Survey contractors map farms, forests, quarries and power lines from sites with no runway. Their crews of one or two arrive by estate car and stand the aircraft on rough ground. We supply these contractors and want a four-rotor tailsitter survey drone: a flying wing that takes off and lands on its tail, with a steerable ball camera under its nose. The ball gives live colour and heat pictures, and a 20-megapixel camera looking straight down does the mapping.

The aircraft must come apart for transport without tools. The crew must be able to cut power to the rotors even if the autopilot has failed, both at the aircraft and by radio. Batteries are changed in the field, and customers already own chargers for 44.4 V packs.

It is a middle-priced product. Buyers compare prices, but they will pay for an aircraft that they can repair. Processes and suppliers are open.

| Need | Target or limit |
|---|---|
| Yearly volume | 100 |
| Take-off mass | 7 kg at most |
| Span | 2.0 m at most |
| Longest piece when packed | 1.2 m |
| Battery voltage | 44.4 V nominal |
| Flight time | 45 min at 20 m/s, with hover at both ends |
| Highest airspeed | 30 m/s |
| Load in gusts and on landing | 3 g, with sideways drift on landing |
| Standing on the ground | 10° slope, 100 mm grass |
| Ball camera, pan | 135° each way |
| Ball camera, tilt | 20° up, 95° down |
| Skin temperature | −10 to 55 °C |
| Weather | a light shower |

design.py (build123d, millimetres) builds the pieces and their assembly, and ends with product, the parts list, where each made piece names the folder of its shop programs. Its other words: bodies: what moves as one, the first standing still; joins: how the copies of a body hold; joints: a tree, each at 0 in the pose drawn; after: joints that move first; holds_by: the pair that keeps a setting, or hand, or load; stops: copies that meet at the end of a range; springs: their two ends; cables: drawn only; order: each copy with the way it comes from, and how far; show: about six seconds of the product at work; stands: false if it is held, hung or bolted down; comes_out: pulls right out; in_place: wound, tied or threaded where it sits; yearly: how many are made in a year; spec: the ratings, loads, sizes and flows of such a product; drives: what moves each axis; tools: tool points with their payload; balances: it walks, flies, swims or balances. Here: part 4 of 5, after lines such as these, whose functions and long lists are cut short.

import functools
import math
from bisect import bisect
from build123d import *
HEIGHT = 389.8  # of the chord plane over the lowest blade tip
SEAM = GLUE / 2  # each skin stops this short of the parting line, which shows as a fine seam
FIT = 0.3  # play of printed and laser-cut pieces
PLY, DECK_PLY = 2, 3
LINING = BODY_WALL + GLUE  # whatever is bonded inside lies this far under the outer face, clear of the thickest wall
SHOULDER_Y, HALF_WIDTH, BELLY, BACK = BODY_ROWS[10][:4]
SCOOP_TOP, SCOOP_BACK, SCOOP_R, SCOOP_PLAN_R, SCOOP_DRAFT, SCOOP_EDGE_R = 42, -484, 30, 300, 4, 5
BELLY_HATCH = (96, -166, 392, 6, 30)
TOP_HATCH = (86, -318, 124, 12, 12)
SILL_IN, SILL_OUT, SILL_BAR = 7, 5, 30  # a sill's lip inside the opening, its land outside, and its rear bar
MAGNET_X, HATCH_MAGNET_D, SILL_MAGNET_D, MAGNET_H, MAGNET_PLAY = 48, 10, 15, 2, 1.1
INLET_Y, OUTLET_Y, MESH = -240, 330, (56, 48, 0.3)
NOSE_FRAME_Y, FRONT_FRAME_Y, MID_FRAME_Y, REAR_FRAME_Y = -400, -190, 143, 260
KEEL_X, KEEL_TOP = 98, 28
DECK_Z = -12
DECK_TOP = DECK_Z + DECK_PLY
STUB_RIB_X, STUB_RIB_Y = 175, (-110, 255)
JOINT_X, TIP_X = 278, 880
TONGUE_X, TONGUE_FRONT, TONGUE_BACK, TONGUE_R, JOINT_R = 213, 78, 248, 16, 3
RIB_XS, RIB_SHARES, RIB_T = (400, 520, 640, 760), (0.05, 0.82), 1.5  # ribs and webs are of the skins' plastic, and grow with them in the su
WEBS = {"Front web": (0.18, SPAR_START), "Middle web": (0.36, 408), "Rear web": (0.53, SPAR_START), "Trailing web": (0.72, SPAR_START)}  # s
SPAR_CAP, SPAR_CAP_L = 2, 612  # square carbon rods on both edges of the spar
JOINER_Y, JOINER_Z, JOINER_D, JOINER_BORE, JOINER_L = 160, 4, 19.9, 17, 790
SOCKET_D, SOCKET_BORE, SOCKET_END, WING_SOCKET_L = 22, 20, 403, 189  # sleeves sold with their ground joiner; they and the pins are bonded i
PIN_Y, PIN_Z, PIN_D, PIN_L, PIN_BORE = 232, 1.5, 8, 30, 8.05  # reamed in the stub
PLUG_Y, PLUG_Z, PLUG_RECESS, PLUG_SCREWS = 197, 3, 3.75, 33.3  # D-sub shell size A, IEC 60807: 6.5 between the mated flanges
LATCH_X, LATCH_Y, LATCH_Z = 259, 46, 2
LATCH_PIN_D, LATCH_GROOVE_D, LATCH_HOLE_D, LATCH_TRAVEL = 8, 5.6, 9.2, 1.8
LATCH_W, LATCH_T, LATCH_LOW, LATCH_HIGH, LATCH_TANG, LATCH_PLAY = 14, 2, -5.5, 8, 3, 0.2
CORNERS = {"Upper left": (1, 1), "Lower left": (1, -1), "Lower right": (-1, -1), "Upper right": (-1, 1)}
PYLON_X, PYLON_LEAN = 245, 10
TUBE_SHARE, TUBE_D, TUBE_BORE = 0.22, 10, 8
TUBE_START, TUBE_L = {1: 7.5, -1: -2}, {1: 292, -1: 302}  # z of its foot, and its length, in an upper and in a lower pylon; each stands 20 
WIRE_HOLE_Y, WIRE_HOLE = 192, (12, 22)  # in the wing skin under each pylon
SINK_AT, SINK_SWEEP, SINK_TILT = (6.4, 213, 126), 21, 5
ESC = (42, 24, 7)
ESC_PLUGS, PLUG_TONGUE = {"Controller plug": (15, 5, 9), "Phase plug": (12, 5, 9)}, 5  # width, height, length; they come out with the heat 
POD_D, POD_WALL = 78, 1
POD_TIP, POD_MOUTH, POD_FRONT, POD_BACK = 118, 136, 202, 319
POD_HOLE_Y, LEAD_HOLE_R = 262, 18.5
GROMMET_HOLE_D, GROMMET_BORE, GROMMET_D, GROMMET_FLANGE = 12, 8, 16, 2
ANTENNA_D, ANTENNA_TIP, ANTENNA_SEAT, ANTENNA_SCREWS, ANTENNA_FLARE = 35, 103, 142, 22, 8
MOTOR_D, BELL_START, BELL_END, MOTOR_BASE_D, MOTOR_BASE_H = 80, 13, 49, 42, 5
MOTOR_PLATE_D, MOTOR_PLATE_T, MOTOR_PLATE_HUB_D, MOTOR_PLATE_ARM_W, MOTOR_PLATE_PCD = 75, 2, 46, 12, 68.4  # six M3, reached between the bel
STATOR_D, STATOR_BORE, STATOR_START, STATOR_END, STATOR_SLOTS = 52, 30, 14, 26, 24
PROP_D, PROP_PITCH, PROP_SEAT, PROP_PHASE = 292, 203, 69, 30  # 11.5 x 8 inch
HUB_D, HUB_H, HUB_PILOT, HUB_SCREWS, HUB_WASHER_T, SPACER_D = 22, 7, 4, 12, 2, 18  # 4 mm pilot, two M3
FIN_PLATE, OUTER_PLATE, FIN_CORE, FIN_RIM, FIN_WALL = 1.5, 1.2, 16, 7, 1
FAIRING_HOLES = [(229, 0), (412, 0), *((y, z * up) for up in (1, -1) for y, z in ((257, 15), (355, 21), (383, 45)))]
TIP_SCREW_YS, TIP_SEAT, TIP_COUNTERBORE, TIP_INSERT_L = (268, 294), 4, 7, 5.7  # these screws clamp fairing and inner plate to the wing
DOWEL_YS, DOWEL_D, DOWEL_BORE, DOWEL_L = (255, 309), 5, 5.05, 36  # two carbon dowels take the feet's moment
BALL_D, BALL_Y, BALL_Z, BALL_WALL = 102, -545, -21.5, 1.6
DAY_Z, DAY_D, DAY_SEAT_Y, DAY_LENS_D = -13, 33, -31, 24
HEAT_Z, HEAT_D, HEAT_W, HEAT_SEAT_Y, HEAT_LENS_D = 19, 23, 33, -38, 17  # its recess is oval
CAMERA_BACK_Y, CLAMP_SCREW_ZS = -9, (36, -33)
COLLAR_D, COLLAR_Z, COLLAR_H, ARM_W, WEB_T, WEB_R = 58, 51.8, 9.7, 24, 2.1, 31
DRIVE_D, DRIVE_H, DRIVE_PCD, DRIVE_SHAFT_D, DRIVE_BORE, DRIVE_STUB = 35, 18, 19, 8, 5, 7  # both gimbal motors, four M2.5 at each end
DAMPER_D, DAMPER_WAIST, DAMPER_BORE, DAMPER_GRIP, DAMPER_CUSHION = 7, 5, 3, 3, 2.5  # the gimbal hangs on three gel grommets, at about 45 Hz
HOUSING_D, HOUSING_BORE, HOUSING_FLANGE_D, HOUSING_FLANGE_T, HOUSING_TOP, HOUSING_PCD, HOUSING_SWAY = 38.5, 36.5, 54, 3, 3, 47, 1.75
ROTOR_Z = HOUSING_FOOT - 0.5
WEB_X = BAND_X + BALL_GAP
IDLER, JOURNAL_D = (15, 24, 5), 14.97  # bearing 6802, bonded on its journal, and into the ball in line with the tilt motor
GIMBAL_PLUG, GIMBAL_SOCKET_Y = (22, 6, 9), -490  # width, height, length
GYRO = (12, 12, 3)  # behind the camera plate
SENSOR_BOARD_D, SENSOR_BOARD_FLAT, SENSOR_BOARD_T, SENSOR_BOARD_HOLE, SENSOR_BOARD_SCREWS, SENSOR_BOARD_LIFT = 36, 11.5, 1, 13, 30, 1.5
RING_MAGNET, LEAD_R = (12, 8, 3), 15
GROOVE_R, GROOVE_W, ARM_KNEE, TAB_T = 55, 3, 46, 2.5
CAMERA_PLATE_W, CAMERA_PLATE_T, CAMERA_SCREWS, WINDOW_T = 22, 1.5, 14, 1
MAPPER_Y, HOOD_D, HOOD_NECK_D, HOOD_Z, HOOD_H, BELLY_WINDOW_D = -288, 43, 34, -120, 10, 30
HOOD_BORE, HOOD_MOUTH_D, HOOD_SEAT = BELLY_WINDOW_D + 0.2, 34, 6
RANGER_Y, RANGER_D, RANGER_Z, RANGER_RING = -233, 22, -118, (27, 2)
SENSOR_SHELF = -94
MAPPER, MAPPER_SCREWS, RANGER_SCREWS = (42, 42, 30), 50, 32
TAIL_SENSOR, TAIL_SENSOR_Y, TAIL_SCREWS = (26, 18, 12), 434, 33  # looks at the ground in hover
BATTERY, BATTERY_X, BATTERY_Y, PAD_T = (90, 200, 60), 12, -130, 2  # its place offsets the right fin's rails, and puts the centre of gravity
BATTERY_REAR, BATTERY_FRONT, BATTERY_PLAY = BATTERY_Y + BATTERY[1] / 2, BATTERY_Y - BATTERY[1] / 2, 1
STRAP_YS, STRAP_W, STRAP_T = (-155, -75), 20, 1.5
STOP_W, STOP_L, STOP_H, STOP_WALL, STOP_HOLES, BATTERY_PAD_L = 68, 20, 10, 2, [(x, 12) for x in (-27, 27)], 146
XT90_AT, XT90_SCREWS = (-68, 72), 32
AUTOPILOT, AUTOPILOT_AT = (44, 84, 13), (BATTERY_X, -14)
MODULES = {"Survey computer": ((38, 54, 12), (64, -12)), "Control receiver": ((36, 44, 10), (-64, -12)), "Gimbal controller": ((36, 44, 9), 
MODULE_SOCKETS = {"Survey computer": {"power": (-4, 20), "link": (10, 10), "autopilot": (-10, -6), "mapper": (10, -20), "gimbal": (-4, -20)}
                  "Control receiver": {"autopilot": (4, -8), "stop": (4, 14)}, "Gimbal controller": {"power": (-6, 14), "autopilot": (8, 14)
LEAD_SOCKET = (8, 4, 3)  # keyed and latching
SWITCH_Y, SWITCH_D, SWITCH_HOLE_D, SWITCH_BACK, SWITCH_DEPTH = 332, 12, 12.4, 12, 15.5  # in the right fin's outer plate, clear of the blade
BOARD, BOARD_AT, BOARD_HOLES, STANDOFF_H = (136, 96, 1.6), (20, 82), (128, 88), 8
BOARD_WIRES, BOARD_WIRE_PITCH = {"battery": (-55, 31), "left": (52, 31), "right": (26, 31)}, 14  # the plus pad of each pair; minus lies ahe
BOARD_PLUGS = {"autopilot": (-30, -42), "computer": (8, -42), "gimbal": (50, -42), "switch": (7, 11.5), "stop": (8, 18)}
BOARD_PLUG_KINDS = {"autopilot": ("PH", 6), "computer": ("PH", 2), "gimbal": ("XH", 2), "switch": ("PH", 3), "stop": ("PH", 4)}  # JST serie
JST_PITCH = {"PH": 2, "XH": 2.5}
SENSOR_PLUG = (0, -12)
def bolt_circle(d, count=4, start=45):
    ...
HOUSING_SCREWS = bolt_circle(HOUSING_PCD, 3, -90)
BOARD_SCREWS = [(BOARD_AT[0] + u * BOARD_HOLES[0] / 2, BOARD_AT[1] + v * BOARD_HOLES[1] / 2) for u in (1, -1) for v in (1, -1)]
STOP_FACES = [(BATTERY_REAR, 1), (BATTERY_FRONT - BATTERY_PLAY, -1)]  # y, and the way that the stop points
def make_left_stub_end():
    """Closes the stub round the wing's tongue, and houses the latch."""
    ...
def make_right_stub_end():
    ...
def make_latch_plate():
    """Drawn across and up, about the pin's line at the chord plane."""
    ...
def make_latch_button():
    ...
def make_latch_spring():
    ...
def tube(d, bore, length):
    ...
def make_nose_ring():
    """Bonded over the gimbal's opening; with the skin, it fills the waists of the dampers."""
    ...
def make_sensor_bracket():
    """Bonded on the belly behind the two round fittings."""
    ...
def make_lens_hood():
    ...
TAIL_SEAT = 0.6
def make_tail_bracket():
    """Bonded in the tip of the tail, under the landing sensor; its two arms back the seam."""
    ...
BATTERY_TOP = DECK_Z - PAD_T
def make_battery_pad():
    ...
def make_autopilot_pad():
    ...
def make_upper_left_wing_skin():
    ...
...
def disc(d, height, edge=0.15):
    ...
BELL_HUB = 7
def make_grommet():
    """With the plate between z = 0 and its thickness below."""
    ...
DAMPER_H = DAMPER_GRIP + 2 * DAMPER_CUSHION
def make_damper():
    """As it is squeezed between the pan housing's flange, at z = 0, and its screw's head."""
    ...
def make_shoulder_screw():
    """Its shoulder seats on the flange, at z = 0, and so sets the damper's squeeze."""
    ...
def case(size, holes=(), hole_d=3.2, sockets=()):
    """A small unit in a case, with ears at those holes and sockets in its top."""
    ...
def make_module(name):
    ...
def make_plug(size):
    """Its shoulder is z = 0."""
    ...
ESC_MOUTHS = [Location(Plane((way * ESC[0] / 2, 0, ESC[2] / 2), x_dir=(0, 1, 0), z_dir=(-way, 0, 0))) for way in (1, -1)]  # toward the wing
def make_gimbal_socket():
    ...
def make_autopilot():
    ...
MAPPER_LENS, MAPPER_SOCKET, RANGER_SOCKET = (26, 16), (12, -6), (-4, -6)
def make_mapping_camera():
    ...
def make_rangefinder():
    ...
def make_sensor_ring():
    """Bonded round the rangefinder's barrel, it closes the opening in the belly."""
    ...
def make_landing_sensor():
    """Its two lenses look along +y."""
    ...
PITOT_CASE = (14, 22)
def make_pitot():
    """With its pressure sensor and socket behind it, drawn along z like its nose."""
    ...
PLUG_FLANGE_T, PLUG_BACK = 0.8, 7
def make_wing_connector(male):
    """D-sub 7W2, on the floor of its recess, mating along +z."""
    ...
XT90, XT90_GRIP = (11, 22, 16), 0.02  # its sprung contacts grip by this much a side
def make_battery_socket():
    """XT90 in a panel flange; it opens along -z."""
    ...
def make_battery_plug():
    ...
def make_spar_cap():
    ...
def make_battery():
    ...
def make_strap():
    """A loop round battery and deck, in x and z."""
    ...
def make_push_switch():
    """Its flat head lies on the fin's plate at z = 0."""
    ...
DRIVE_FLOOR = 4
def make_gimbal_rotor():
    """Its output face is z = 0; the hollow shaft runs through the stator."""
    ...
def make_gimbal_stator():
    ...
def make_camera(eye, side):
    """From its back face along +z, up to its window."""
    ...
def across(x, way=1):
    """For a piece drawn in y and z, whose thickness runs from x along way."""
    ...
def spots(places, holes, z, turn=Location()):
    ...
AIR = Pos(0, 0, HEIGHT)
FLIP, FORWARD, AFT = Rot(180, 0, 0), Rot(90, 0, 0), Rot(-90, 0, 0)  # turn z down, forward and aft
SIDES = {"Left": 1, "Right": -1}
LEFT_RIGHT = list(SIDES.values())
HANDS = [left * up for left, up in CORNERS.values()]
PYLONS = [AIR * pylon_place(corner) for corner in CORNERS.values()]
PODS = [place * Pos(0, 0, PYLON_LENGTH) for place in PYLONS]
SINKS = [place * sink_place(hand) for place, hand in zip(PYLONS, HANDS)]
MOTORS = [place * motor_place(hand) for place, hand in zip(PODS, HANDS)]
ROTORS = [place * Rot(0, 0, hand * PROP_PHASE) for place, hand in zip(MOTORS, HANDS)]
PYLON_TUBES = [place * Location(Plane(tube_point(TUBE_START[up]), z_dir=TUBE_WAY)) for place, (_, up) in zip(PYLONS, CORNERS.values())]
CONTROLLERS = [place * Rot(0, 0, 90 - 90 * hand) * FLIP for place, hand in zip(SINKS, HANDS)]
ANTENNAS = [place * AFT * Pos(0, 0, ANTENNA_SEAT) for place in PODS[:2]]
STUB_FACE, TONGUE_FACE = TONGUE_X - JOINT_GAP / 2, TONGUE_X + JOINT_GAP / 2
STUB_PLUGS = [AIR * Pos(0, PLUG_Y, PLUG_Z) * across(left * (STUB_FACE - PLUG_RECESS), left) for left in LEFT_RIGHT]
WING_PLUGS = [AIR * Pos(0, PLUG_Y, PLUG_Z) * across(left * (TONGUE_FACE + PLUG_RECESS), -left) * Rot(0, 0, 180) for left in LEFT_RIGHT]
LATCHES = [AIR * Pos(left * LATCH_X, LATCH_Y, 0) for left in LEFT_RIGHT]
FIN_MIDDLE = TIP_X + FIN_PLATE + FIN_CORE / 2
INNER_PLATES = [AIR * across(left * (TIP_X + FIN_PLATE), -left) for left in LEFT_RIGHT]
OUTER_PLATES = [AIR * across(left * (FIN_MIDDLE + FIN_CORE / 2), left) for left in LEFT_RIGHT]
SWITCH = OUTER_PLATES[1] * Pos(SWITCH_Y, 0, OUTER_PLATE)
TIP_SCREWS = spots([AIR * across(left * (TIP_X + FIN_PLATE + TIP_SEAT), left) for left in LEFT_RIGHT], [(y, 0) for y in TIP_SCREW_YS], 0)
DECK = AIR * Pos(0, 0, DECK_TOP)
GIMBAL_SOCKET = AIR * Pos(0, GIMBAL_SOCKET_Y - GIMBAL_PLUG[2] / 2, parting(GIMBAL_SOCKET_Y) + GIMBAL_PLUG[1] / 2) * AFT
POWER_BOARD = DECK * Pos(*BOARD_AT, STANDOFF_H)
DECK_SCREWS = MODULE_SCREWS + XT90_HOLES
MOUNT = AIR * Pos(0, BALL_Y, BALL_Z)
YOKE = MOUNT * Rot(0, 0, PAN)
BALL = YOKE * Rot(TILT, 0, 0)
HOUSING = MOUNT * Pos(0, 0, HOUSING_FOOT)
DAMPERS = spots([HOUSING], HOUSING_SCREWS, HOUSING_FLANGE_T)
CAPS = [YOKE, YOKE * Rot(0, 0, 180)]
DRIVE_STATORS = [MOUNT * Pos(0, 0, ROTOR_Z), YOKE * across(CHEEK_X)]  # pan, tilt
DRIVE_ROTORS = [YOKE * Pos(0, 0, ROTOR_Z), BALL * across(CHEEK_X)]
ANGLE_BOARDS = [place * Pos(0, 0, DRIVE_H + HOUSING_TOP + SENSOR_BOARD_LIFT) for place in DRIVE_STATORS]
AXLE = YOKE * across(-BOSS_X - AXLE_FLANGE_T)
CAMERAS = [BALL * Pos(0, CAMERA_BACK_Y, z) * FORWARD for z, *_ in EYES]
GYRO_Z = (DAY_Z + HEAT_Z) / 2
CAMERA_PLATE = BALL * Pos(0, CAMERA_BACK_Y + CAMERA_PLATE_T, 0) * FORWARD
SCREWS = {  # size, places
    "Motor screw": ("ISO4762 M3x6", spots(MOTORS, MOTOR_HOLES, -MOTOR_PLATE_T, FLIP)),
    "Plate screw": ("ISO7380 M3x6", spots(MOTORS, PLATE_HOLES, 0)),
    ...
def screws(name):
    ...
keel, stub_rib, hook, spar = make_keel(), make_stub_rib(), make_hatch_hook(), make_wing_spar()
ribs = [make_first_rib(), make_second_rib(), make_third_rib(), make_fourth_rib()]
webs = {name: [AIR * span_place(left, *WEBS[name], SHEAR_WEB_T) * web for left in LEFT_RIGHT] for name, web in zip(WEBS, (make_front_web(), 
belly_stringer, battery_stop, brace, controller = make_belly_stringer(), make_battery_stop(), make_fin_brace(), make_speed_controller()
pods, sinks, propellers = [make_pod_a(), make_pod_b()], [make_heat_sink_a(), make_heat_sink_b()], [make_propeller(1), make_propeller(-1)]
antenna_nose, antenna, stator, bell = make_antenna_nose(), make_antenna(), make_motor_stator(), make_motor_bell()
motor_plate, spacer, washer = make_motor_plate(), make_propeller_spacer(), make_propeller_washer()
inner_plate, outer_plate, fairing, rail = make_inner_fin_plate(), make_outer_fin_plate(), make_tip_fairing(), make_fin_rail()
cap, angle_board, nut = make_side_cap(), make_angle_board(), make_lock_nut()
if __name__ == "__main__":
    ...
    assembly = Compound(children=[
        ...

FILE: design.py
        *[AIR * across(x) * stub_rib for x in (STUB_RIB_X, -STUB_RIB_X - PLY)],  # Stub rib
        AIR * make_left_stub_end(),  # Left stub end-1
        AIR * make_right_stub_end(),  # Right stub end-1
        AIR * Pos(0, JOINER_Y, JOINER_Z) * across(0.5 - STUB_FACE) * tube(SOCKET_D, SOCKET_BORE, 2 * STUB_FACE - 1),  # Body socket-1
        AIR * Pos(0, JOINER_Y, JOINER_Z) * across(-JOINER_L / 2) * tube(JOINER_D, JOINER_BORE, JOINER_L),  # Joiner-1
        *[place * across(-LATCH_T / 2) * make_latch_plate() for place in LATCHES],  # Latch plate
        *[place * Pos(0, 0, LATCH_LOW) * FLIP * make_latch_button() for place in LATCHES],  # Latch button
        *[place * Pos(0, 0, LATCH_HIGH) * make_latch_spring() for place in LATCHES],  # Latch spring
        *[place * make_wing_connector(False) for place in STUB_PLUGS],  # Stub plug
        AIR * Pos(0, BALL_Y, SCOOP_TOP + LINING) * make_nose_ring(),  # Nose ring-1
        *[place * make_damper() for place in DAMPERS],  # Gimbal damper
        *[place * make_shoulder_screw() for place in DAMPERS],  # Housing screw
        GIMBAL_SOCKET * make_gimbal_socket(),  # Gimbal socket-1
        GIMBAL_SOCKET * make_plug(GIMBAL_PLUG),  # Gimbal plug-1
        AIR * make_sensor_bracket(),  # Sensor bracket-1
        AIR * Pos(0, MAPPER_Y, HOOD_Z) * make_lens_hood(),  # Lens hood-1
        AIR * Pos(0, MAPPER_Y, HOOD_Z + HOOD_SEAT - WINDOW_T) * disc(BELLY_WINDOW_D, WINDOW_T),  # Belly window-1
        AIR * Pos(0, MAPPER_Y, SENSOR_SHELF) * make_mapping_camera(),  # Mapping camera-1
        AIR * Pos(0, RANGER_Y, SENSOR_SHELF) * make_rangefinder(),  # Rangefinder-1
        AIR * Pos(0, RANGER_Y, BELLY - SEAM) * make_sensor_ring(),  # Sensor ring-1
        AIR * make_tail_bracket(),  # Tail bracket-1
        AIR * Pos(0, TAIL_SENSOR_Y - TAIL_SENSOR[1] / 2, TAIL_SEAT) * make_landing_sensor(),  # Landing sensor-1
        *[AIR * Pos(BATTERY_X, y, DECK_Z) * Rot(0, 0, 90 - 90 * way) * battery_stop for y, way in STOP_FACES],  # Battery stop
        AIR * Pos(BATTERY_X, BATTERY_REAR - 6 - BATTERY_PAD_L / 2, BATTERY_TOP) * make_battery_pad(),  # Battery pad-1
        AIR * Pos(BATTERY_X, BATTERY_Y, BATTERY_TOP) * make_battery(),  # Battery-1
        *[AIR * Pos(BATTERY_X, y, 0) * FORWARD * make_strap() for y in STRAP_YS],  # Battery strap
        DECK * Pos(XT90_AT) * make_battery_socket(),  # Battery socket-1
        DECK * Pos(*XT90_AT, -XT90[2]) * make_battery_plug(),  # Battery plug-1
        POWER_BOARD * make_power_board(),  # Power board-1
        *[place * tube(6, 3, STANDOFF_H) for place in spots([DECK], BOARD_SCREWS, 0)],  # Standoff
        DECK * Pos(AUTOPILOT_AT) * make_autopilot_pad(),  # Autopilot pad-1
        DECK * Pos(*AUTOPILOT_AT, PAD_T) * make_autopilot(),  # Autopilot-1
        DECK * Pos(MODULES["Survey computer"][1]) * make_module("Survey computer"),  # Survey computer-1
        DECK * Pos(MODULES["Control receiver"][1]) * make_module("Control receiver"),  # Control receiver-1
        DECK * Pos(MODULES["Gimbal controller"][1]) * make_module("Gimbal controller"),  # Gimbal controller-1
        SWITCH * make_push_switch(),  # Arming switch-1
        SWITCH * Pos(0, 0, -OUTER_PLATE - 2) * hexagon(14, SWITCH_D, 2),  # Switch nut-1
        *[place * nut for place in spots([DECK], DECK_SCREWS, -DECK_PLY, FLIP)],  # Deck nut
        AIR * make_upper_left_wing_skin(),  # Upper left wing skin-1
        AIR * make_lower_left_wing_skin(),  # Lower left wing skin-1
        AIR * make_upper_right_wing_skin(),  # Upper right wing skin-1
        AIR * make_lower_right_wing_skin(),  # Lower right wing skin-1
        AIR * make_left_root_block(),  # Left root block-1
        AIR * make_right_root_block(),  # Right root block-1
        AIR * make_left_tip_rib(),  # Left tip rib-1
        AIR * make_right_tip_rib(),  # Right tip rib-1
        *[AIR * spar_place(left) * spar for left in LEFT_RIGHT],  # Wing spar
        *[AIR * spar_place(left) * cap_place(side) * make_spar_cap() for left in LEFT_RIGHT for side in (1, -1)],  # Spar cap
        *[AIR * across(x) * ribs[0] for x in (RIB_XS[0], -RIB_XS[0] - RIB_T)],  # First rib
        *[AIR * across(x) * ribs[1] for x in (RIB_XS[1], -RIB_XS[1] - RIB_T)],  # Second rib
        *[AIR * across(x) * ribs[2] for x in (RIB_XS[2], -RIB_XS[2] - RIB_T)],  # Third rib
        *[AIR * across(x) * ribs[3] for x in (RIB_XS[3], -RIB_XS[3] - RIB_T)],  # Fourth rib
        *webs["Front web"],  # Front web
        *webs["Middle web"],  # Middle web
        *webs["Rear web"],  # Rear web
        *webs["Trailing web"],  # Trailing web
        AIR * make_inner_left_edge_strip(),  # Inner left edge strip-1
        AIR * make_outer_left_edge_strip(),  # Outer left edge strip-1
        AIR * make_inner_right_edge_strip(),  # Inner right edge strip-1
        AIR * make_outer_right_edge_strip(),  # Outer right edge strip-1
        *[AIR * Pos(0, JOINER_Y, JOINER_Z) * across(left * SOCKET_END, -left) * tube(SOCKET_D, SOCKET_BORE, WING_SOCKET_L) for left in LEFT_RIGHT],  # Wing socket
        *[AIR * Pos(0, JOINER_Y, JOINER_Z) * across(left * (JOINER_L / 2 + FIT), left) * make_socket_plug() for left in LEFT_RIGHT],  # Socket plug
        *[AIR * Pos(0, PIN_Y, PIN_Z) * across(left * (TONGUE_FACE - PIN_L / 2), left) * disc(PIN_D, PIN_L, 0.6) for left in LEFT_RIGHT],  # Incidence pin
        *[AIR * Pos(0, LATCH_Y, LATCH_Z) * across(left * LATCH_PIN_ROOT, -left) * make_latch_pin() for left in LEFT_RIGHT],  # Latch pin
        *[place * make_wing_connector(True) for place in WING_PLUGS],  # Wing plug
        *[place * Pos(0, 0, -FIN_PLATE - TIP_SEAT) * make_insert(3, TIP_INSERT_L) for place in TIP_SCREWS],  # Tip insert
        *[AIR * Pos(0, y, 0) * across(left * DOWEL_ROOT, left) * disc(DOWEL_D, DOWEL_L, 0.5) for left in LEFT_RIGHT for y in DOWEL_YS],  # Fin dowel
        *[place * inner_plate for place in INNER_PLATES],  # Inner fin plate
        OUTER_PLATES[0] * outer_plate,  # Outer fin plate-1
        OUTER_PLATES[1] * make_switch_fin_plate(),  # Switch fin plate-1
        *[AIR * across(left * FIN_MIDDLE, left) * fairing for left in LEFT_RIGHT],  # Tip fairing
        *[AIR * across(-FIN_MIDDLE, way) * rail for way in (1, -1)],  # Fin rail
        *[AIR * across(FIN_MIDDLE, way) * brace for way in (1, -1)],  # Fin brace
        PYLONS[0] * make_upper_left_pylon(),  # Upper left pylon-1
        PYLONS[1] * make_lower_left_pylon(),  # Lower left pylon-1
        PYLONS[2] * make_lower_right_pylon(),  # Lower right pylon-1
        PYLONS[3] * make_upper_right_pylon(),  # Upper right pylon-1
        *[PYLON_TUBES[k] * tube(TUBE_D, TUBE_BORE, TUBE_L[1]) for k in (0, 3)],  # Pylon tube
        *[PYLON_TUBES[k] * tube(TUBE_D, TUBE_BORE, TUBE_L[-1]) for k in (1, 2)],  # Lower pylon tube
        *[place * sinks[0] for place in SINKS[0::2]],  # Heat sink A
        *[place * sinks[1] for place in SINKS[1::2]],  # Heat sink B
        *[place * controller for place in CONTROLLERS],  # Speed controller
        *[place * ESC_MOUTHS[0] * make_plug(ESC_PLUGS["Controller plug"]) for place in CONTROLLERS],  # Controller plug
        *[place * ESC_MOUTHS[1] * make_plug(ESC_PLUGS["Phase plug"]) for place in CONTROLLERS],  # Phase plug
        *[place * pods[0] for place in PODS[0::2]],  # Pod A
        *[place * pods[1] for place in PODS[1::2]],  # Pod B
        *[place * AFT * antenna_nose for place in PODS[:2]],  # Antenna nose
        PODS[2] * AFT * make_plain_nose(),  # Plain nose-1
        PODS[3] * AFT * make_pitot_nose(),  # Pitot nose-1
        ANTENNAS[0] * antenna,  # Positioning antenna-1
        ANTENNAS[1] * antenna,  # Data link antenna-1
        PODS[3] * AFT * make_pitot(),  # Pitot-1
        *[place * make_insert(3, 4) for place in spots(MOTORS, PLATE_HOLES, -MOTOR_PLATE_T)],  # Pod insert
        *[place * Pos(0, 0, -MOTOR_PLATE_T) * motor_plate for place in MOTORS],  # Motor plate
        *[place * Pos(0, LEAD_HOLE_R, 0) * make_grommet() for place in MOTORS],  # Motor grommet
        *[place * stator for place in MOTORS],  # Motor stator
        *[place * bell for place in ROTORS],  # Motor bell
        *[place * Pos(0, 0, BELL_END) * spacer for place in ROTORS],  # Propeller spacer
        *[place * Pos(0, 0, PROP_SEAT) * propellers[0] for place in ROTORS[1::2]],  # Left-hand propeller
        *[place * Pos(0, 0, PROP_SEAT) * propellers[1] for place in ROTORS[0::2]],  # Right-hand propeller
        *[place * Pos(0, 0, PROP_SEAT + HUB_H) * washer for place in ROTORS],  # Propeller washer
        HOUSING * make_pan_housing(),  # Pan housing-1
        *[place * make_gimbal_stator() for place in DRIVE_STATORS],  # Gimbal stator
        *[place * make_gimbal_rotor() for place in DRIVE_ROTORS],  # Gimbal rotor
        *[place * Pos(0, 0, DRIVE_H + DRIVE_STUB - RING_MAGNET[2]) * tube(*RING_MAGNET) for place in DRIVE_ROTORS],  # Ring magnet
        *[place * angle_board for place in ANGLE_BOARDS],  # Angle board
        YOKE * make_yoke(),  # Yoke-1
        *[place * cap for place in CAPS],  # Side cap
        AXLE * make_idler_axle(),  # Idler axle-1
        YOKE * across(BEARING_X) * tube(17.9, IDLER[0], IDLER[2]),  # Idler inner ring-1
        BALL * across(BEARING_X) * tube(IDLER[1], 18.4, IDLER[2]),  # Idler outer ring-1
        BALL * make_front_shell(),  # Front shell-1
        BALL * make_rear_shell(),  # Rear shell-1
        CAMERA_PLATE * make_camera_plate(),  # Camera plate-1
        CAMERA_PLATE * Pos(0, GYRO_Z, 0) * FLIP * case(GYRO),  # Ball gyro-1
        CAMERAS[0] * make_camera(EYES[0], 24),  # Day camera-1
        CAMERAS[1] * make_camera(EYES[1], 21),  # Thermal camera-1
        BALL * Pos(0, DAY_SEAT_Y, DAY_Z) * AFT * disc(DAY_LENS_D + 3, WINDOW_T),  # Day window-1
        BALL * Pos(0, HEAT_SEAT_Y, HEAT_Z) * AFT * disc(HEAT_LENS_D + 3, WINDOW_T),  # Thermal window-1
        *[screw for screw in screws("Motor screw")],  # Motor screw
        *[screw for screw in screws("Plate screw")],  # Plate screw
        *[screw for screw in screws("Hub screw")],  # Hub screw
        *[screw for screw in screws("Sink screw")],  # Sink screw
        *[screw for screw in screws("Antenna screw")],  # Antenna screw
        *[screw for screw in screws("Tip screw")],  # Tip screw
        *[screw for screw in screws("Inner fairing screw")],  # Inner fairing screw
        *[screw for screw in screws("Outer fairing screw")],  # Outer fairing screw
        *[screw for screw in screws("Inner rail screw")],  # Inner rail screw
        *[screw for screw in screws("Outer rail screw")],  # Outer rail screw
        *[screw for screw in screws("Inner post screw")],  # Inner post screw
        *[screw for screw in screws("Outer post screw")],  # Outer post screw
        *[screw for screw in screws("Stub plug screw")],  # Stub plug screw
        *[screw for screw in screws("Wing plug screw")],  # Wing plug screw
        *[screw for screw in screws("Deck screw")],  # Deck screw
        *[screw for screw in screws("Stop screw")],  # Stop screw
        *[screw for screw in screws("Standoff screw")],  # Standoff screw
        *[screw for screw in screws("Board screw")],  # Board screw
        *[screw for screw in screws("Belly sensor screw")],  # Belly sensor screw
        *[screw for screw in screws("Tail sensor screw")],  # Tail sensor screw
        *[screw for screw in screws("Cover screw")],  # Cover screw
        *[screw for screw in screws("Pan stop screw")],  # Pan stop screw
        *[screw for screw in screws("Tilt stop screw")],  # Tilt stop screw
        *[screw for screw in screws("Pan stator screw")],  # Pan stator screw
        *[screw for screw in screws("Pan rotor screw")],  # Pan rotor screw
        *[screw for screw in screws("Pan board screw")],  # Pan board screw
        *[screw for screw in screws("Tilt stator screw")],  # Tilt stator screw
        *[screw for screw in screws("Tilt rotor screw")],  # Tilt rotor screw
        *[screw for screw in screws("Tilt board screw")],  # Tilt board screw
        *[screw for screw in screws("Axle screw")],  # Axle screw
        *[screw for screw in screws("Cap screw")],  # Cap screw
        *[screw for screw in screws("Camera screw")],  # Camera screw
        *[screw for screw in screws("Camera plate screw")],  # Camera plate screw
        *[screw for screw in screws("Shell screw")],  # Shell screw
    ])


# ---- Cables ----


def xyz(place, *point):
    return [round(v, 2) for v in (place * Pos(*point)).position]


def way(place, *direction):
    return [round(v, 4) for v in (place * Pos(*direction)).position - place.position]


def on(body, place, *points):
    return [(body, (place * Pos(*point)).position) for point in points]


def lead(d, colour, corners):
    """A cable along straight runs, bent round each corner at four diameters where the runs allow."""
    points = [p for _, p in corners]
    runs = [b - a for a, b in zip(points, points[1:])]
    wants = [0] + [4 * d * math.tan(math.radians(a.get_angle(b)) / 2) for a, b in zip(runs, runs[1:])] + [0]
    shares = [min(1, 0.98 * run.length / max(a + b, 1e-6)) for run, a, b in zip(runs, wants, wants[1:])]
    cuts = [0] + [want * min(a, b) for want, a, b in zip(wants[1:], shares, shares[1:])] + [0]
    through = []
    for k, run in enumerate(runs):
        ends = [(corners[k][0], points[k] + run.normalized() * cuts[k]), (corners[k + 1][0], points[k + 1] - run.normalized() * cuts[k + 1])]
        keep = ends if (ends[1][1] - ends[0][1]).length > d else [ends[k == len(runs) - 1]]
        through += [[body, [round(v, 2) for v in p], [round(v, 4) for v in run.normalized()]] for body, p in keep]
    return {"d": d, "finish": f"{colour} rubber", "through": through}


BOARD_TOP = DECK_TOP + STANDOFF_H + BOARD[2]
POLES = [("red", 0), ("black", 1)]


def pilot(x, row, z=DECK_TOP + PAD_T + AUTOPILOT[2] - 4):
    """In the autopilot's front (-1) or rear (1) row of sockets."""
    return AUTOPILOT_AT[0] + x, AUTOPILOT_AT[1] + 32 * row, z


def board_pad(name, pole):
    x, y = BOARD_WIRES[name]
    return BOARD_AT[0] + x, BOARD_AT[1] + y - pole * BOARD_WIRE_PITCH


def plug_pin(name, end):
    """On the power board: a plug's first pin (1), its middle (0) or its last pin (-1)."""
    (x, y), (series, pins) = BOARD_PLUGS[name], BOARD_PLUG_KINDS[name]
    return x + end * (pins - 1) * JST_PITCH[series] / 2, y


def board_plug(name, end):
    x, y = plug_pin(name, end)
    return BOARD_AT[0] + x, BOARD_AT[1] + y, BOARD_TOP + 4


def module_socket(name, socket, x=0):
    (_, _, height), at = MODULES[name]
    u, v = MODULE_SOCKETS[name][socket]
    return at[0] + u + x, at[1] + v, DECK_TOP + height - LEAD_SOCKET[2]


def arch_over(a, b, z, *via):
    """Up from one socket, across at z, and down into another."""
    return on("body", AIR, a, (*a[:2], z), *via, (*b[:2], z), b)


def body_leads():
    leads = []
    for colour, pole in POLES:
        x, y, dx = XT90_AT[0], XT90_AT[1] + 5.5 - 11 * pole, 1 - 2 * pole
        leads += [lead(5, colour, on("body", AIR, (2.6 * dx, BATTERY_REAR, -64), (2.6 * dx, y, -64), (x, y, -64), (x, y, DECK_TOP - 2 * XT90[2]))),
                  lead(5, colour, arch_over((x, y, DECK_TOP + 6), (*board_pad("battery", pole), BOARD_TOP), 28)),
                  lead(1.6, colour, arch_over(board_plug("gimbal", dx), module_socket("Gimbal controller", "power", dx), 26 + dx, (36 + dx, -2, 26 + dx), (36 + dx, -80, 26 + dx))),
                  lead(1.6, colour, arch_over(board_plug("computer", dx), module_socket("Survey computer", "power", dx), 19 + dx))]
    into_stub = lambda left, y, z=PLUG_Z: [(left * (KEEL_X - 10), y, z + 2), (left * (STUB_RIB_X - 20), y, z), (left * (STUB_FACE - PLUG_RECESS - PLUG_BACK), y, z)]
    for side, left in SIDES.items():
        for colour, pole in POLES:
            (x, y), z, pin = board_pad(side.lower(), pole), 24 + 6 * pole, PLUG_Y - 7 + 14 * pole
            leads.append(lead(3.6, colour, on("body", AIR, (x, y, BOARD_TOP), (x, y, z), (min(x, 56), pin, z), *into_stub(left, pin))))
        leads.append(lead(2.5, "grey", on("body", AIR, pilot(left * 14, 1), pilot(left * 14, 1, 38), (left * 56, 70, 38), (left * 56, PLUG_Y, 38), *into_stub(left, PLUG_Y, PLUG_Z + 1.5))))
    up_from = lambda start, z: [start, (*start[:2], z)]
    down_the_nose = lambda x, y, z: [(x, FRONT_FRAME_Y, 24), (x, y, 24), (x, y, z)]
    to_gimbal = lambda start, x: on("body", AIR, *up_from(start, 34), (start[0] * 0.8, FRONT_FRAME_Y - 30, 34), (x, NOSE_FRAME_Y, 50)) + on("body", GIMBAL_SOCKET, (x, 0, 40), (x, 0, GIMBAL_PLUG[2]))
    ranger = (RANGER_SOCKET[0], RANGER_Y + RANGER_SOCKET[1], SENSOR_SHELF + 7 - LEAD_SOCKET[2])
    beside_battery = BATTERY_X - BATTERY[0] / 2 - 10
    return leads + [
        lead(3, "grey", arch_over(board_plug("autopilot", 0), pilot(-7, 1), 22)),
        lead(2, "grey", arch_over(pilot(14, -1), module_socket("Survey computer", "autopilot"), 16)),
        lead(2, "grey", arch_over(pilot(-14, -1), module_socket("Control receiver", "autopilot"), 16)),
        lead(2, "grey", arch_over(pilot(6, -1), module_socket("Gimbal controller", "autopilot"), 16)),
        lead(2, "blue", on("body", AIR, *up_from(module_socket("Survey computer", "link"), 44), (60, 70, 44), (60, PLUG_Y, 44), *into_stub(1, PLUG_Y, PLUG_Z - 1.5))),
        lead(2, "grey", on("body", AIR, *up_from(pilot(-6, -1), 21), (beside_battery, FRONT_FRAME_Y + 20, 21), (beside_battery, ranger[1], 21), (beside_battery, ranger[1], ranger[2] + 9), (*ranger[:2], ranger[2] + 9), ranger)),
        lead(3, "black", on("body", AIR, *up_from(module_socket("Survey computer", "mapper"), 24), *down_the_nose(MAPPER_SOCKET[0], MAPPER_Y + MAPPER_SOCKET[1], SENSOR_SHELF + MAPPER[2] - LEAD_SOCKET[2]))),
        lead(2, "grey", on("body", AIR, pilot(6, 1), pilot(6, 1, 44), (0, REAR_FRAME_Y, 44), (0, TAIL_SENSOR_Y - 60, 6), (0, TAIL_SENSOR_Y - TAIL_SENSOR[1], 6))),
        lead(3.4, "black", to_gimbal(module_socket("Gimbal controller", "gimbal"), -5)),
        lead(2.5, "blue", to_gimbal(module_socket("Survey computer", "gimbal"), 5)),
        lead(2, "grey", arch_over(module_socket("Control receiver", "stop"), board_plug("stop", 0), 33)),
        lead(1.6, "yellow", on("body", AIR, *up_from(board_plug("switch", 0), 50), (-60, 110, 50), (-60, PLUG_Y, 50), *into_stub(-1, PLUG_Y, PLUG_Z - 1.5))),
    ]


def pylon_leads(k):
    (left, up), hand = list(CORNERS.values())[k], HANDS[k]
    wing = "left wing" if left > 0 else "right wing"
    on_sink = lambda *points: on(wing, SINKS[k], *((hand * u, v, w) for u, v, w in points))
    from_plug = lambda v, x, y: (on(wing, AIR, (left * (TONGUE_FACE + PLUG_RECESS + PLUG_BACK), PLUG_Y + v, PLUG_Z + 2 * up), (left * (PYLON_X + x), WIRE_HOLE_Y + y, PLUG_Z + 2 * up))
                                 + on(wing, PYLONS[k], (hand * x, WIRE_HOLE_Y + y, 36)))
    feed, phases = (ESC[0] / 2 + size[2] for size in ESC_PLUGS.values())
    leads = [lead(d, colour, from_plug(v, 1, 0.8 * v) + on_sink((feed + 17, v, -5), (feed, 0.7 * v, -ESC[2] / 2))) for d, colour, v in ((2.4, "red", -7), (1.6, "grey", 0), (2.4, "black", 7))]
    for phase, (u, v) in zip((-1, 0, 1), bolt_circle(3.2, 3, -30)):
        y = POD_HOLE_Y + 5 * phase
        leads.append(lead(2.4, "black", on_sink((-phases, 4 * phase, -ESC[2] / 2), (-phases - 17, 7 * phase, -5)) + on(wing, PODS[k], (0, y, -POD_D / 2 - 12), (0, y, -LEAD_HOLE_R))
                          + on(wing, MOTORS[k], (u, LEAD_HOLE_R + v, -20), (u, LEAD_HOLE_R + v, STATOR_START))))
    if left > 0 or up > 0:
        end, y = (ANTENNA_SEAT + 7 if left > 0 else POD_MOUTH + PITOT_CASE[1]) - LEAD_SOCKET[2], POD_HOLE_Y - 10
        leads.append(lead(2, "blue", from_plug(2, -2.5, 3) + on(wing, PYLONS[k], (-4 * hand, SINK_AT[1] + 4, SINK_AT[2])) + on(wing, PODS[k], (0, y, -POD_D / 2 - 12), (0, y, 0), (0, end, 0))))
    return leads


def switch_lead():
    """From the right wing's plug, through the ribs' rear holes, to the arming switch."""
    along = [(-x, y, z) for x, y, z in map(switch_lead_at, (JOINT_X, RIB_XS[-1]))]
    return lead(1.6, "yellow", on("right wing", AIR, (-TONGUE_FACE - PLUG_RECESS - PLUG_BACK, PLUG_Y + 3, PLUG_Z), *along, (10 - TIP_X, SWITCH_Y, 0)) + on("right wing", SWITCH, (0, 0, -SWITCH_BACK)))


def gimbal_leads():
    """From the gimbal's plug; each is slack enough for the dampers' sway."""
    from_plug = lambda x: on("body", GIMBAL_SOCKET, (x, 0, -GIMBAL_PLUG[2]), (x, 0, -GIMBAL_PLUG[2] - 6))
    over, top = 76 - BALL_Z, HOUSING_H + SENSOR_BOARD_T
    slot, mouth = (WEB_X + WEB_OUT) / 2, (SENSOR_PLUG[0] + 5, SENSOR_PLUG[1])

    def to_cap(pin, side, x, y, r=(COLLAR_Z + GROOVE_R) / 2 - 0.2):
        """Down the pan shaft, in which it twists, and along the groove in an arm."""
        arc = [(side * r * math.sin(a), y, r * math.cos(a)) for a in map(math.radians, (12, 22, 32))]
        return (from_plug(pin) + on("body", MOUNT, (pin, 18, over), (x, y, over), (x, y, ROTOR_Z + DRIVE_H + DRIVE_STUB))
                + on("yoke", YOKE, (x, y, r + 0.3), *arc, (side * slot, y, math.sqrt(r * r - slot * slot))))

    to_ball = lambda pin, x, y, **more: (to_cap(pin, -1, x, y, **more) + on("yoke", YOKE, (-slot, y, 27), (-BOSS_X - 6, y, 14), (-BOSS_X - 6, y, 0), (-BOSS_X, y, 0)) + on("ball", BALL, (-18, y, 0)))
    beside_board = BOSS_X + SENSOR_BOARD_T + 1.5
    return [lead(1.6, "black", from_plug(9) + on("body", HOUSING, (0, LEAD_R + 6, top + 9), (0, LEAD_R, top + 9), (0, LEAD_R, HOUSING_FLOOR))),
            lead(1.2, "grey", from_plug(6.5) + on("body", HOUSING, (21, 12, top + 5), (19, mouth[1], top + 1.5), (*mouth, top + 1.5))),
            lead(1.4, "black", to_cap(4, 1, 0.8, 0.7) + on("yoke", YOKE, (slot, 0.7, LEAD_R))),
            lead(1.2, "grey", to_cap(2, 1, 0.8, -0.7) + on("yoke", YOKE, (slot, -0.7, 27), (beside_board, -0.7, 19), (beside_board, 14, 16), (beside_board, 22, 2), (beside_board, 15, mouth[1]), (beside_board, *mouth))),
            lead(1.2, "grey", to_ball(-1, -1.8, 0, r=GROOVE_R - 0.7) + on("ball", BALL, (-10, 3, GYRO_Z), (0, 3, GYRO_Z), (0, CAMERA_BACK_Y + CAMERA_PLATE_T + GYRO[2], GYRO_Z))),
            *(lead(1.2, "blue", to_ball(pin, -0.7, y) + on("ball", BALL, (-8, 6, z / 2), (0, 6, z), (0, CAMERA_BACK_Y, z))) for (z, *_), y, pin in zip(EYES, (0.7, -0.7), (-4, -7)))]


# ---- Product ----

GREY, BLACK = "#66676a paint", "#1c1c1d paint"
RIBS = ["First rib", "Second rib", "Third rib", "Fourth rib"]
EDGE_STRIPS = {side: [f"{part} {side.lower()} edge strip" for part in ("Inner", "Outer")] for side in SIDES}

MADE = [  # material, finish, pieces
    ("PC-ABS", GREY, ["Belly skin", "Back skin", "Belly hatch", "Top hatch", *(f"{corner} wing skin" for corner in CORNERS)]),
    ("PC-ABS", "dark grey plastic", [*RIBS, *WEBS]),
    ("plywood", "plywood", ["Belly sill", "Top sill", "Hatch stringer", "Belly stringer", "Nose bulkhead", "Front bulkhead", "Spar bulkhead", "Rear bulkhead", "Keel", "Deck", "Stub rib", "Wing spar", "Socket plug"]),
    ("phenolic laminate", GREY, ["Inner fin plate", "Outer fin plate", "Switch fin plate"]),
    ("PA12", GREY, [*(f"{corner} pylon" for corner in CORNERS), "Pod A", "Pod B", "Antenna nose", "Plain nose", "Pitot nose", "Tip fairing", "Fin rail", "Fin brace", "Nose cover"]),
    ("PA12", BLACK, ["Yoke", "Side cap", "Front shell", "Rear shell", "Sensor ring"]),
    ("PA12", "dark grey plastic", [*(f"{side} {piece}" for side in SIDES for piece in ("stub end", "stub seam", "root block", "tip rib")), *EDGE_STRIPS["Left"], *EDGE_STRIPS["Right"],
                                   "Hatch hook", "Tail sill", "Finger well", "Nose sill", "Nose seam", "Nose ring", "Sensor bracket", "Tail bracket", "Battery stop"]),
    ("aluminium 6061-T6", "black anodised", ["Heat sink A", "Heat sink B", "Lens hood", "Pan housing", "Latch button", "Propeller spacer", "Propeller washer"]),
    ("aluminium 6061-T6", "aluminium", ["Motor plate", "Camera plate", "Idler axle"]),
    ("stainless steel 304", "stainless steel", ["Latch plate", "Latch pin", "Latch spring"]),
    ("foam", "black foam", ["Battery pad", "Autopilot pad"]),
    ("FR4", "green", ["Power board", "Angle board"]),
]


def tapped(d, pitch, holes, mouth, floor):
    return [{"male": False, "d": d, "pitch": pitch, "from": [round(x, 3), round(y, 3), mouth], "to": [round(x, 3), round(y, 3), floor]} for x, y in holes]


def unit(name, grams, finish="black plastic", **more):
    return {"bought": name, "grams": grams, "finish": finish, **more}


def carbon(d, bore, length):
    name = f"carbon fibre tube {d:g} x {bore:g} x {length:g}" if bore else f"carbon fibre rod {d:g} x {length:g}"
    return unit(name, round(1.55e-3 * math.pi / 4 * (d * d - bore * bore) * length, 1), material="carbon fibre")


def screw_entry(size):
    kind, sizes = size.split()
    if kind not in ("FORMING", "PANHEAD"):
        return {"bought": size}
    (d, length), sunk = map(float, sizes.split("x")), kind == "FORMING"
    return unit(f"{'countersunk' if sunk else 'pan-head'} thread-forming screw for plastics {d:g} x {length:g}", round(0.006 * d * d * length, 2), "blackened steel", material="steel",
                threads=[{"male": True, "d": d, "pitch": -1, "from": [0, 0, -1 * sunk], "to": [0, 0, -length]}])


MOTOR = "brushless outrunner motor 5212, 300 KV, 12 cells, 20 A 890 W peak"
GIMBAL_MOTOR = "hollow-shaft brushless gimbal motor 35 x 18, 12 V 1 A"
BOUGHT = {
    "Hatch magnet": {"bought": f"MAGNET {HATCH_MAGNET_D}x{MAGNET_H}"},
    "Sill magnet": {"bought": f"MAGNET {SILL_MAGNET_D}x{MAGNET_H}"},
    "Tip insert": {"bought": f"INSERT M3x{TIP_INSERT_L}"},
    "Pod insert": {"bought": "INSERT M3x4"},
    "Motor grommet": unit(f"rubber grommet {GROMMET_HOLE_D} x {GROMMET_BORE} x {MOTOR_PLATE_T}", 0.8, "black rubber", material="rubber"),
    "Gimbal damper": unit(f"silicone gel grommet damper {DAMPER_D} x {DAMPER_H}, 10 N/mm", 0.2, "black rubber", material="silicone"),
    "Housing screw": unit(f"flanged shoulder screw M2, shoulder {DAMPER_BORE} x {DAMPER_H}", 0.9, "blackened steel", material="steel",
                          threads=[{"male": True, "d": 2, "pitch": 0.4, "from": [0, 0, 0], "to": [0, 0, -HOUSING_FLANGE_T]}]),
    "Inlet mesh": unit(f"water-repellent polyester vent mesh {MESH[0]} x {MESH[1]}, self-adhesive", 0.4, material="PET"),
    "Deck nut": {"bought": "ISO10511 M3"},
    "Arming switch": unit("momentary push-button switch 12 mm, short body, flat head, sealed, SPST, 2 A 36 V", 5, threads=[{"male": True, "d": SWITCH_D, "pitch": 0.75, "from": [0, 0, -1], "to": [0, 0, -8]}]),
    "Switch nut": unit("panel nut M12 x 0.75, 14 across flats", 1, "nickel", material="brass", threads=tapped(SWITCH_D, 0.75, [(0, 0)], 0, 2)),
    "Idler inner ring": {"bought": "BEARING 6802"},
    "Idler outer ring": {"bought": "BEARING 6802"},
    "Standoff": unit(f"aluminium round spacer M3 x {STANDOFF_H}, threaded, outside 6", 0.5, "aluminium", material="aluminium", threads=tapped(3, 0.5, [(0, 0)], 0, STANDOFF_H)),
    "Body socket": carbon(SOCKET_D, SOCKET_BORE, round(2 * STUB_FACE - 1)),
    "Wing socket": carbon(SOCKET_D, SOCKET_BORE, WING_SOCKET_L),
    "Joiner": carbon(JOINER_D, JOINER_BORE, JOINER_L),
    "Pylon tube": carbon(TUBE_D, TUBE_BORE, TUBE_L[1]),
    "Lower pylon tube": carbon(TUBE_D, TUBE_BORE, TUBE_L[-1]),
    "Fin dowel": carbon(DOWEL_D, 0, DOWEL_L),
    "Incidence pin": carbon(PIN_D, 0, PIN_L),
    "Spar cap": unit(f"square carbon fibre rod {SPAR_CAP} x {PLY} x {SPAR_CAP_L}", 3.8, material="carbon fibre"),
    "Stub plug": unit("D-sub socket 7W2, 2 x 40 A and 5 signal contacts, float mount", 11, "steel"),
    "Wing plug": unit("D-sub plug 7W2, 2 x 40 A and 5 signal contacts", 10, "steel"),
    "Controller plug": unit("XT30 connector with 2 signal contacts, female, 30 A peak", 2, "yellow plastic"),
    "Phase plug": unit("MR30 three-pole connector, male, 30 A peak", 1.5, "yellow plastic"),
    "Gimbal socket": unit("latching wire-to-wire connector, 30 contacts, socket", 2),
    "Gimbal plug": unit("latching wire-to-wire connector, 30 contacts, plug", 2),
    "Battery": unit("lithium-ion battery pack 12S2P of 21700 cells, 44.4 V 10 Ah 100 A, with fuse, protection board and thermistor", 2200, "#27467a plastic"),  # 24 cells of 71 g, with straps, board, case and leads
    "Battery strap": unit(f"hook-and-loop strap {STRAP_W} x 400", 8, "black fabric", material="fabric"),
    "Battery socket": unit("XT90 panel connector, male, 90 A", 9, "yellow plastic"),
    "Battery plug": unit("XT90-S anti-spark connector, female, 90 A", 8, "yellow plastic"),
    "Autopilot": unit("autopilot with gyroscopes, accelerometers, barometer, battery gauge and two CAN ports that pass on 12 V, 5 V 2.5 W", 40),
    "Survey computer": unit("image recorder and video encoder module with two-wire Ethernet, 12 V 4 W", 32, "aluminium"),
    "Control receiver": unit("radio control receiver with built-in antennas and a switched output, 5 V 0.5 W", 12),
    "Gimbal controller": unit("two-axis brushless gimbal controller, 12 V, 2 x 1.5 A", 14),
    "Mapping camera": unit("mapping camera module 20 MP, 5 V 2.5 W", 75),
    "Rangefinder": unit("laser rangefinder module, 5 V 0.5 W", 14),
    "Landing sensor": unit("short-range laser rangefinder module, 5 V 0.4 W", 6),
    "Belly window": unit(f"glass window {BELLY_WINDOW_D} x {WINDOW_T}", 1.9, "clear", material="glass"),
    "Day window": unit(f"glass window {DAY_LENS_D + 3} x {WINDOW_T}", 1.4, "clear", material="glass"),
    "Thermal window": unit(f"germanium window {HEAT_LENS_D + 3} x {WINDOW_T}", 1.7, "#303034 plastic", material="germanium"),
    "Day camera": unit("colour camera module 4K, 5 V 1.5 W", 22, threads=tapped(2, 0.4, CAMERA_HOLES, 0, 4)),
    "Thermal camera": unit("thermal camera core 640 x 512, 5 V 1 W", 20, threads=tapped(2, 0.4, CAMERA_HOLES, 0, 4)),
    "Ball gyro": unit("gyroscope and accelerometer module for the gimbal controller, 3.3 V 0.02 W", 1),
    "Gimbal stator": unit(GIMBAL_MOTOR, 34, "black anodised", threads=tapped(2.5, 0.45, DRIVE_HOLES, DRIVE_H, DRIVE_H - DRIVE_FLOOR)),
    "Gimbal rotor": unit(GIMBAL_MOTOR, 22, "black anodised", threads=tapped(2.5, 0.45, DRIVE_HOLES, 0, DRIVE_FLOOR)),
    "Ring magnet": unit("ring magnet 12 x 8 x 3, magnetised across, neodymium", 1.41, "nickel", material="neodymium"),
    "Motor stator": unit(MOTOR, 135, "blackened steel", threads=tapped(3, 0.5, MOTOR_HOLES, 0, MOTOR_BASE_H)),
    "Motor bell": unit(MOTOR, 85, "#2a2a2b paint", threads=tapped(3, 0.5, HUB_HOLES, BELL_END, BELL_END - BELL_HUB)),
    "Left-hand propeller": unit("carbon propeller 11.5 x 8, left-hand", 17, "#2a2a2b plastic", material="carbon fibre"),
    "Right-hand propeller": unit("carbon propeller 11.5 x 8, right-hand", 17, "#2a2a2b plastic", material="carbon fibre"),
    "Speed controller": unit("brushless speed controller 12 cells 40 A, CAN", 18),
    "Positioning antenna": unit("helical satellite antenna with receiver and compass, CAN, 12 V 0.6 W", 24, "#2a2a2b plastic", threads=tapped(3, 0.5, ANTENNA_HOLES, 0, -6)),
    "Data link antenna": unit("data link antenna with modem, two-wire Ethernet, 12 V 4 W", 30, "#2a2a2b plastic", threads=tapped(3, 0.5, ANTENNA_HOLES, 0, -6)),
    "Pitot": unit("pitot tube with airspeed sensor, CAN, 12 V 0.3 W", 9, "aluminium"),
    **{name: screw_entry(size) for name, (size, _) in SCREWS.items()},
}


def copies(name, k=0, count=1):
    """The k-th set of so many copies."""
    return [f"{name}-{k * count + i + 1}" for i in range(count)]


def every(*names):
    return [copy for name in names for copy in copies(name, 0, len(SCREWS[name][1]))]


def joined(how, first, *others):
    return [[first, other, how] for other in others]


def put(what, direction, travel, **more):
    return {"put": [what] if isinstance(what, str) else what, "from": list(direction), "travel": travel, **more}


def drive_in(name, k=0, count=None):
    """The step for a set of screws, each along its axis."""
    size, places = SCREWS[name]
    count = count or len(places)
    return put(copies(name, k, count), way(places[k * count], 0, 0, 1), float(size.split("x")[1]) + 2)


def group(name, first, *steps):
    return {"group": name, "steps": [{"put": [first] if isinstance(first, str) else first}, *steps]}


UP, DOWN, AHEAD, BEHIND = (0, 0, 1), (0, 0, -1), (0, -1, 0), (0, 1, 0)
NOSES = ["Antenna nose-1", "Antenna nose-2", "Plain nose-1", "Pitot nose-1"]
NOSE_FITTINGS = [["Positioning antenna-1", *copies("Antenna screw", 0, 2)], ["Data link antenna-1", *copies("Antenna screw", 1, 2)], [], ["Pitot-1"]]
LEG_FILLERS = [("post", copies("Fin brace", 0, 2)), ("rail", copies("Fin rail", 0, 2))]  # between the left and the right fin's plates


def corner_plan(k):
    """The copies, joins and steps of a pylon with its pod, and the copies and steps of its rotor."""
    (corner, (_, up)), n = list(CORNERS.items())[k], k + 1
    side, name = corner.split()[1].title(), corner.lower()
    handed = f"{'AB'[k % 2]}-{k // 2 + 1}"
    pylon, sink, pod_, propeller = f"{corner} pylon-1", f"Heat sink {handed}", f"Pod {handed}", f"{('Right', 'Left')[k % 2]}-hand propeller-{k // 2 + 1}"
    rod_, controller, plugs = f"{'Pylon' if up > 0 else 'Lower pylon'} tube-{k // 2 + 1}", f"Speed controller-{n}", [f"{plug}-{n}" for plug in ESC_PLUGS]
    inserts = copies("Pod insert", k, len(PLATE_HOLES))
    fixed = [pylon, rod_, sink, pod_, NOSES[k], *NOSE_FITTINGS[k], controller, *plugs, *inserts, f"Motor plate-{n}", f"Motor grommet-{n}", f"Motor stator-{n}", *copies("Motor screw", k, 4),
             *copies("Plate screw", k, len(inserts)), *copies("Sink screw", k, 2)]
    turning = [f"Motor bell-{n}", f"Propeller spacer-{n}", propeller, f"Propeller washer-{n}", *copies("Hub screw", k, 2)]
    joins = (joined("glue", rod_, f"{side} root block-1", pylon, pod_) + joined("glue", pylon, f"{corner} wing skin-1", pod_) + joined("glue", sink, controller) + joined("glue", NOSES[k], pod_)
             + joined("press", pod_, *inserts) + joined("press", controller, *plugs))
    joins += [["Pitot-1", NOSES[k], "glue"]] * (k == 3)
    along, shaft, flank = way(PYLON_TUBES[k], 0, 0, 1), way(MOTORS[k], 0, 0, 1), way(SINKS[k], 0, 0, 1)
    steps = [put(rod_, along, 30), put(pylon, along, TUBE_L[up]), group(f"{name} pod", pod_, put(inserts, shaft, 8)), put(f"@{name} pod", along, 40)]
    if NOSE_FITTINGS[k]:
        fitting = [put(NOSE_FITTINGS[k][0], AHEAD, 20), drive_in("Antenna screw", k, 2)] if k < 2 else [put("Pitot-1", BEHIND, 150)]
        steps += [group(f"{name} nose", NOSES[k], *fitting), put(f"@{name} nose", AHEAD, 30)]
    else:
        steps += [put(NOSES[k], AHEAD, 30)]
    steps += [group(f"{name} motor", f"Motor plate-{n}", put(f"Motor grommet-{n}", shaft, 8), put([f"Motor stator-{n}", f"Motor bell-{n}"], shaft, 20), drive_in("Motor screw", k, 4)),
              put(f"@{name} motor", shaft, 20), drive_in("Plate screw", k, len(inserts)),
              group(f"{name} controller", sink, put(controller, [-v for v in flank], 10), *(put(plug, way(CONTROLLERS[k] * mouth, 0, 0, -1), 8) for plug, mouth in zip(plugs, ESC_MOUTHS))),
              put(f"@{name} controller", flank, 20), drive_in("Sink screw", k, 2)]
    last = [*(put(copy, shaft, 15) for copy in turning[1:4]), drive_in("Hub screw", k, 2)]
    return {"fixed": fixed, "turning": turning, "joins": joins, "steps": steps, "last": last}


CORNER_PLANS = [corner_plan(k) for k in range(len(CORNERS))]


def wing_plan(k):
    """The copies, joins and steps of an outer wing with its pylons and its fin."""
    side, left, n = list(SIDES)[k], LEFT_RIGHT[k], k + 1
    name, out, inward = side.lower(), (left, 0, 0), (-left, 0, 0)
    upper, lower, root, tip = f"Upper {name} wing skin-1", f"Lower {name} wing skin-1", f"{side} root block-1", f"{side} tip rib-1"
    spar, socket, ribs, webs = f"Wing spar-{n}", f"Wing socket-{n}", [f"{rib}-{n}" for rib in RIBS], [f"{web}-{n}" for web in WEBS]
    inserts, dowels, strips = copies("Tip insert", k, len(TIP_SCREW_YS)), copies("Fin dowel", k, len(DOWEL_YS)), [f"{strip}-1" for strip in EDGE_STRIPS[side]]
    pins, corners, holes = [f"Incidence pin-{n}", f"Latch pin-{n}"], CORNER_PLANS[2 * k:2 * k + 2], len(FAIRING_HOLES)
    fin = [f"Inner fin plate-{n}", ("Outer fin plate-1", "Switch fin plate-1")[k], f"Tip fairing-{n}", *copies("Inner fairing screw", k, holes), *copies("Outer fairing screw", k, holes), *copies("Tip screw", k, len(inserts))]
    filler, fillers = LEG_FILLERS[k]
    switch = ["Arming switch-1", "Switch nut-1"] * k  # in the right fin only
    fin += [*fillers, *every(f"Inner {filler} screw", f"Outer {filler} screw"), *switch]
    closing = [group("switch plate", fin[1], put(switch[0], out, 20), put(switch[1], inward, 20)), put("@switch plate", out, 20)] if switch else [put(fin[1], out, 20)]
    caps, along_spar = copies("Spar cap", k, 2), way(spar_place(left), 1, 0, 0)
    steps = [
        group(f"{name} wing frame", spar, put(caps[1], DOWN, 10), put(ribs, UP, 40), put(caps[0], UP, 10), put(webs, DOWN, 40), put(root, [-v for v in along_spar], 25), put(tip, along_spar, 15),
              put(inserts + dowels, out, 22), group(f"{name} socket", socket, put(f"Socket plug-{n}", out, 12)), put(f"@{name} socket", inward, 200),
              put(pins, inward, 20), put(f"Wing plug-{n}", inward, 15), drive_in("Wing plug screw", k, 2)),
        *(put(strip, UP, 40) for strip in strips), put(f"@{name} wing frame", UP, 40), put(upper, UP, 40), *(step for corner in corners for step in corner["steps"]),
        group(f"{name} fin", fin[0], *(put(core, out, 20) for core in [fin[2], *fillers]), drive_in("Inner fairing screw", k, holes), drive_in(f"Inner {filler} screw")),
        put(f"@{name} fin", out, 20), drive_in("Tip screw", k, len(inserts)), *closing, drive_in("Outer fairing screw", k, holes), drive_in(f"Outer {filler} screw")]
    joins = (joined("glue", upper, lower, root, tip, caps[0], *ribs, *webs, *strips) + joined("glue", lower, root, tip, caps[1], *ribs, *webs, *strips) + joined("glue", spar, root, *caps, ribs[0])
             + joined("glue", socket, root, ribs[0], f"Socket plug-{n}") + joined("glue", root, *pins) + joined("glue", tip, *dowels) + joined("press", tip, *inserts) + [join for corner in corners for join in corner["joins"]])
    held = [upper, lower, root, tip, spar, *caps, socket, *ribs, *webs, *strips, *inserts, *dowels, *pins, f"Socket plug-{n}", f"Wing plug-{n}", *copies("Wing plug screw", k, 2), *fin,
            *(copy for corner in corners for copy in corner["fixed"])]
    latch = [f"Latch plate-{n}", f"Latch button-{n}"]
    return {"copies": held, "latch": latch, "joins": joins + [[*latch, "glue"]],
            "steps": [group(f"{name} wing", lower, *steps), put(f"@{name} wing", out, WING_PULL, aside={copy: [0, 0, LATCH_TRAVEL] for copy in latch})]}


WING_PULL = round(JOINER_L / 2 - TONGUE_X) + 3
WING_PLANS = [wing_plan(k) for k in range(len(SIDES))]
BULKHEADS = ["Front bulkhead-1", "Spar bulkhead-1", "Rear bulkhead-1"]
STUB_FRAMES = ["Stub rib-1", "Stub rib-2", "Left stub end-1", "Right stub end-1"]
SEAMS = ["Nose seam-1", "Nose bulkhead-1", "Left stub seam-1", "Right stub seam-1", "Tail bracket-1"]
HATCHES = [("Belly hatch", BELLY_HATCH, BELLY, -1, copies("Belly stringer", 0, 3)), ("Top hatch", TOP_HATCH, BACK, 1, [*copies("Hatch stringer", 0, 2), "Inlet mesh-1"])]  # name, plan, level, way out, what lines it


def hatch_steps(k):
    """A hatch is hooked under its sill's front bar, and swung shut on to the magnets."""
    name, hatch, z, out, lining = HATCHES[k]
    return [group(name.lower(), f"{name}-1", put([f"Hatch hook-{k + 1}", *copies("Hatch magnet", k, 2)], (0, 0, -out), 10), put(lining, (0, 0, -out), 25)),
            {"put": [f"@{name.lower()}"], "turn": {"at": [0, hatch[1] + SILL_IN, HEIGHT + z - out * (LINING + PLY)], "axis": [out, 0, 0], "angle": 1.5}, "path": [[0, SILL_IN, 0], [0, 0, out * 40]]}]


BODY_STEPS = [
    {"put": ["Belly skin-1"]}, put("Belly sill-1", UP, 110), put("Tail sill-1", UP, 110), put(copies("Sill magnet", 0, 2), UP, 110),
    put("Nose ring-1", UP, 40), *({"put": [f"Gimbal damper-{k + 1}"], "path": [[round(-x / 2, 2), round(-y / 2, 2), 0], [0, 0, -60]]} for k, (x, y) in enumerate(HOUSING_SCREWS)),
    put(["Sensor bracket-1", "Tail bracket-1"], UP, 110), put("Lens hood-1", DOWN, 30), put("Belly window-1", DOWN, 10),
    put(["Mapping camera-1", "Rangefinder-1", "Landing sensor-1"], UP, 130), drive_in("Belly sensor screw"), drive_in("Tail sensor screw"), put("Sensor ring-1", DOWN, 20),
    group("nose frame", "Nose seam-1", put("Nose bulkhead-1", BEHIND, 150), put("Gimbal socket-1", UP, 10)), put("@nose frame", UP, 150), put(SEAMS[2:4], UP, 30),
    group("frame", "Deck-1",
          put(["Battery stop-1", "Battery pad-1"], DOWN, 20), drive_in("Stop screw", 0, 2),
          put([*(f"{name}-1" for name in MODULES), "Battery socket-1", "Autopilot pad-1", *copies("Standoff", 0, 4)], UP, 25), put("Autopilot-1", UP, 15),
          drive_in("Deck screw"), put(copies("Deck nut", 0, len(DECK_SCREWS)), DOWN, 8), drive_in("Standoff screw"), put("Power board-1", UP, 15), drive_in("Board screw"),
          put("Keel-1", (1, 0, 0), 10), put("Keel-2", (-1, 0, 0), 10), put(BULKHEADS[0], AHEAD, 90), put("Battery stop-2", DOWN, 20), drive_in("Stop screw", 1, 2),
          put(BULKHEADS[2], BEHIND, 10), put(BULKHEADS[1], UP, 140), put("Body socket-1", (1, 0, 0), 320),
          *(step for k, (side, left) in enumerate(SIDES.items()) for step in (
              put(f"Stub rib-{k + 1}", (left, 0, 0), 45), put(f"{side} stub end-1", (left, 0, 0), 20), put(f"Stub plug-{k + 1}", (left, 0, 0), 15), drive_in("Stub plug screw", k, 2),
              put(f"Latch spring-{k + 1}", DOWN, 30), put(f"Latch plate-{k + 1}", DOWN, 25), put(f"Latch button-{k + 1}", DOWN, 10)))),
    put("@frame", UP, 130),
    group("back", "Back skin-1", put(["Top sill-1", "Nose sill-1"], DOWN, 100), put([*copies("Sill magnet", 1, 2), "Finger well-1"], DOWN, 100)),
    put("@back", UP, 110)]

LENS_WAY, BACK_WAY, LEFT_WAY, RIGHT_WAY = way(BALL, *AHEAD), way(BALL, *BEHIND), way(YOKE, 1, 0, 0), way(YOKE, -1, 0, 0)
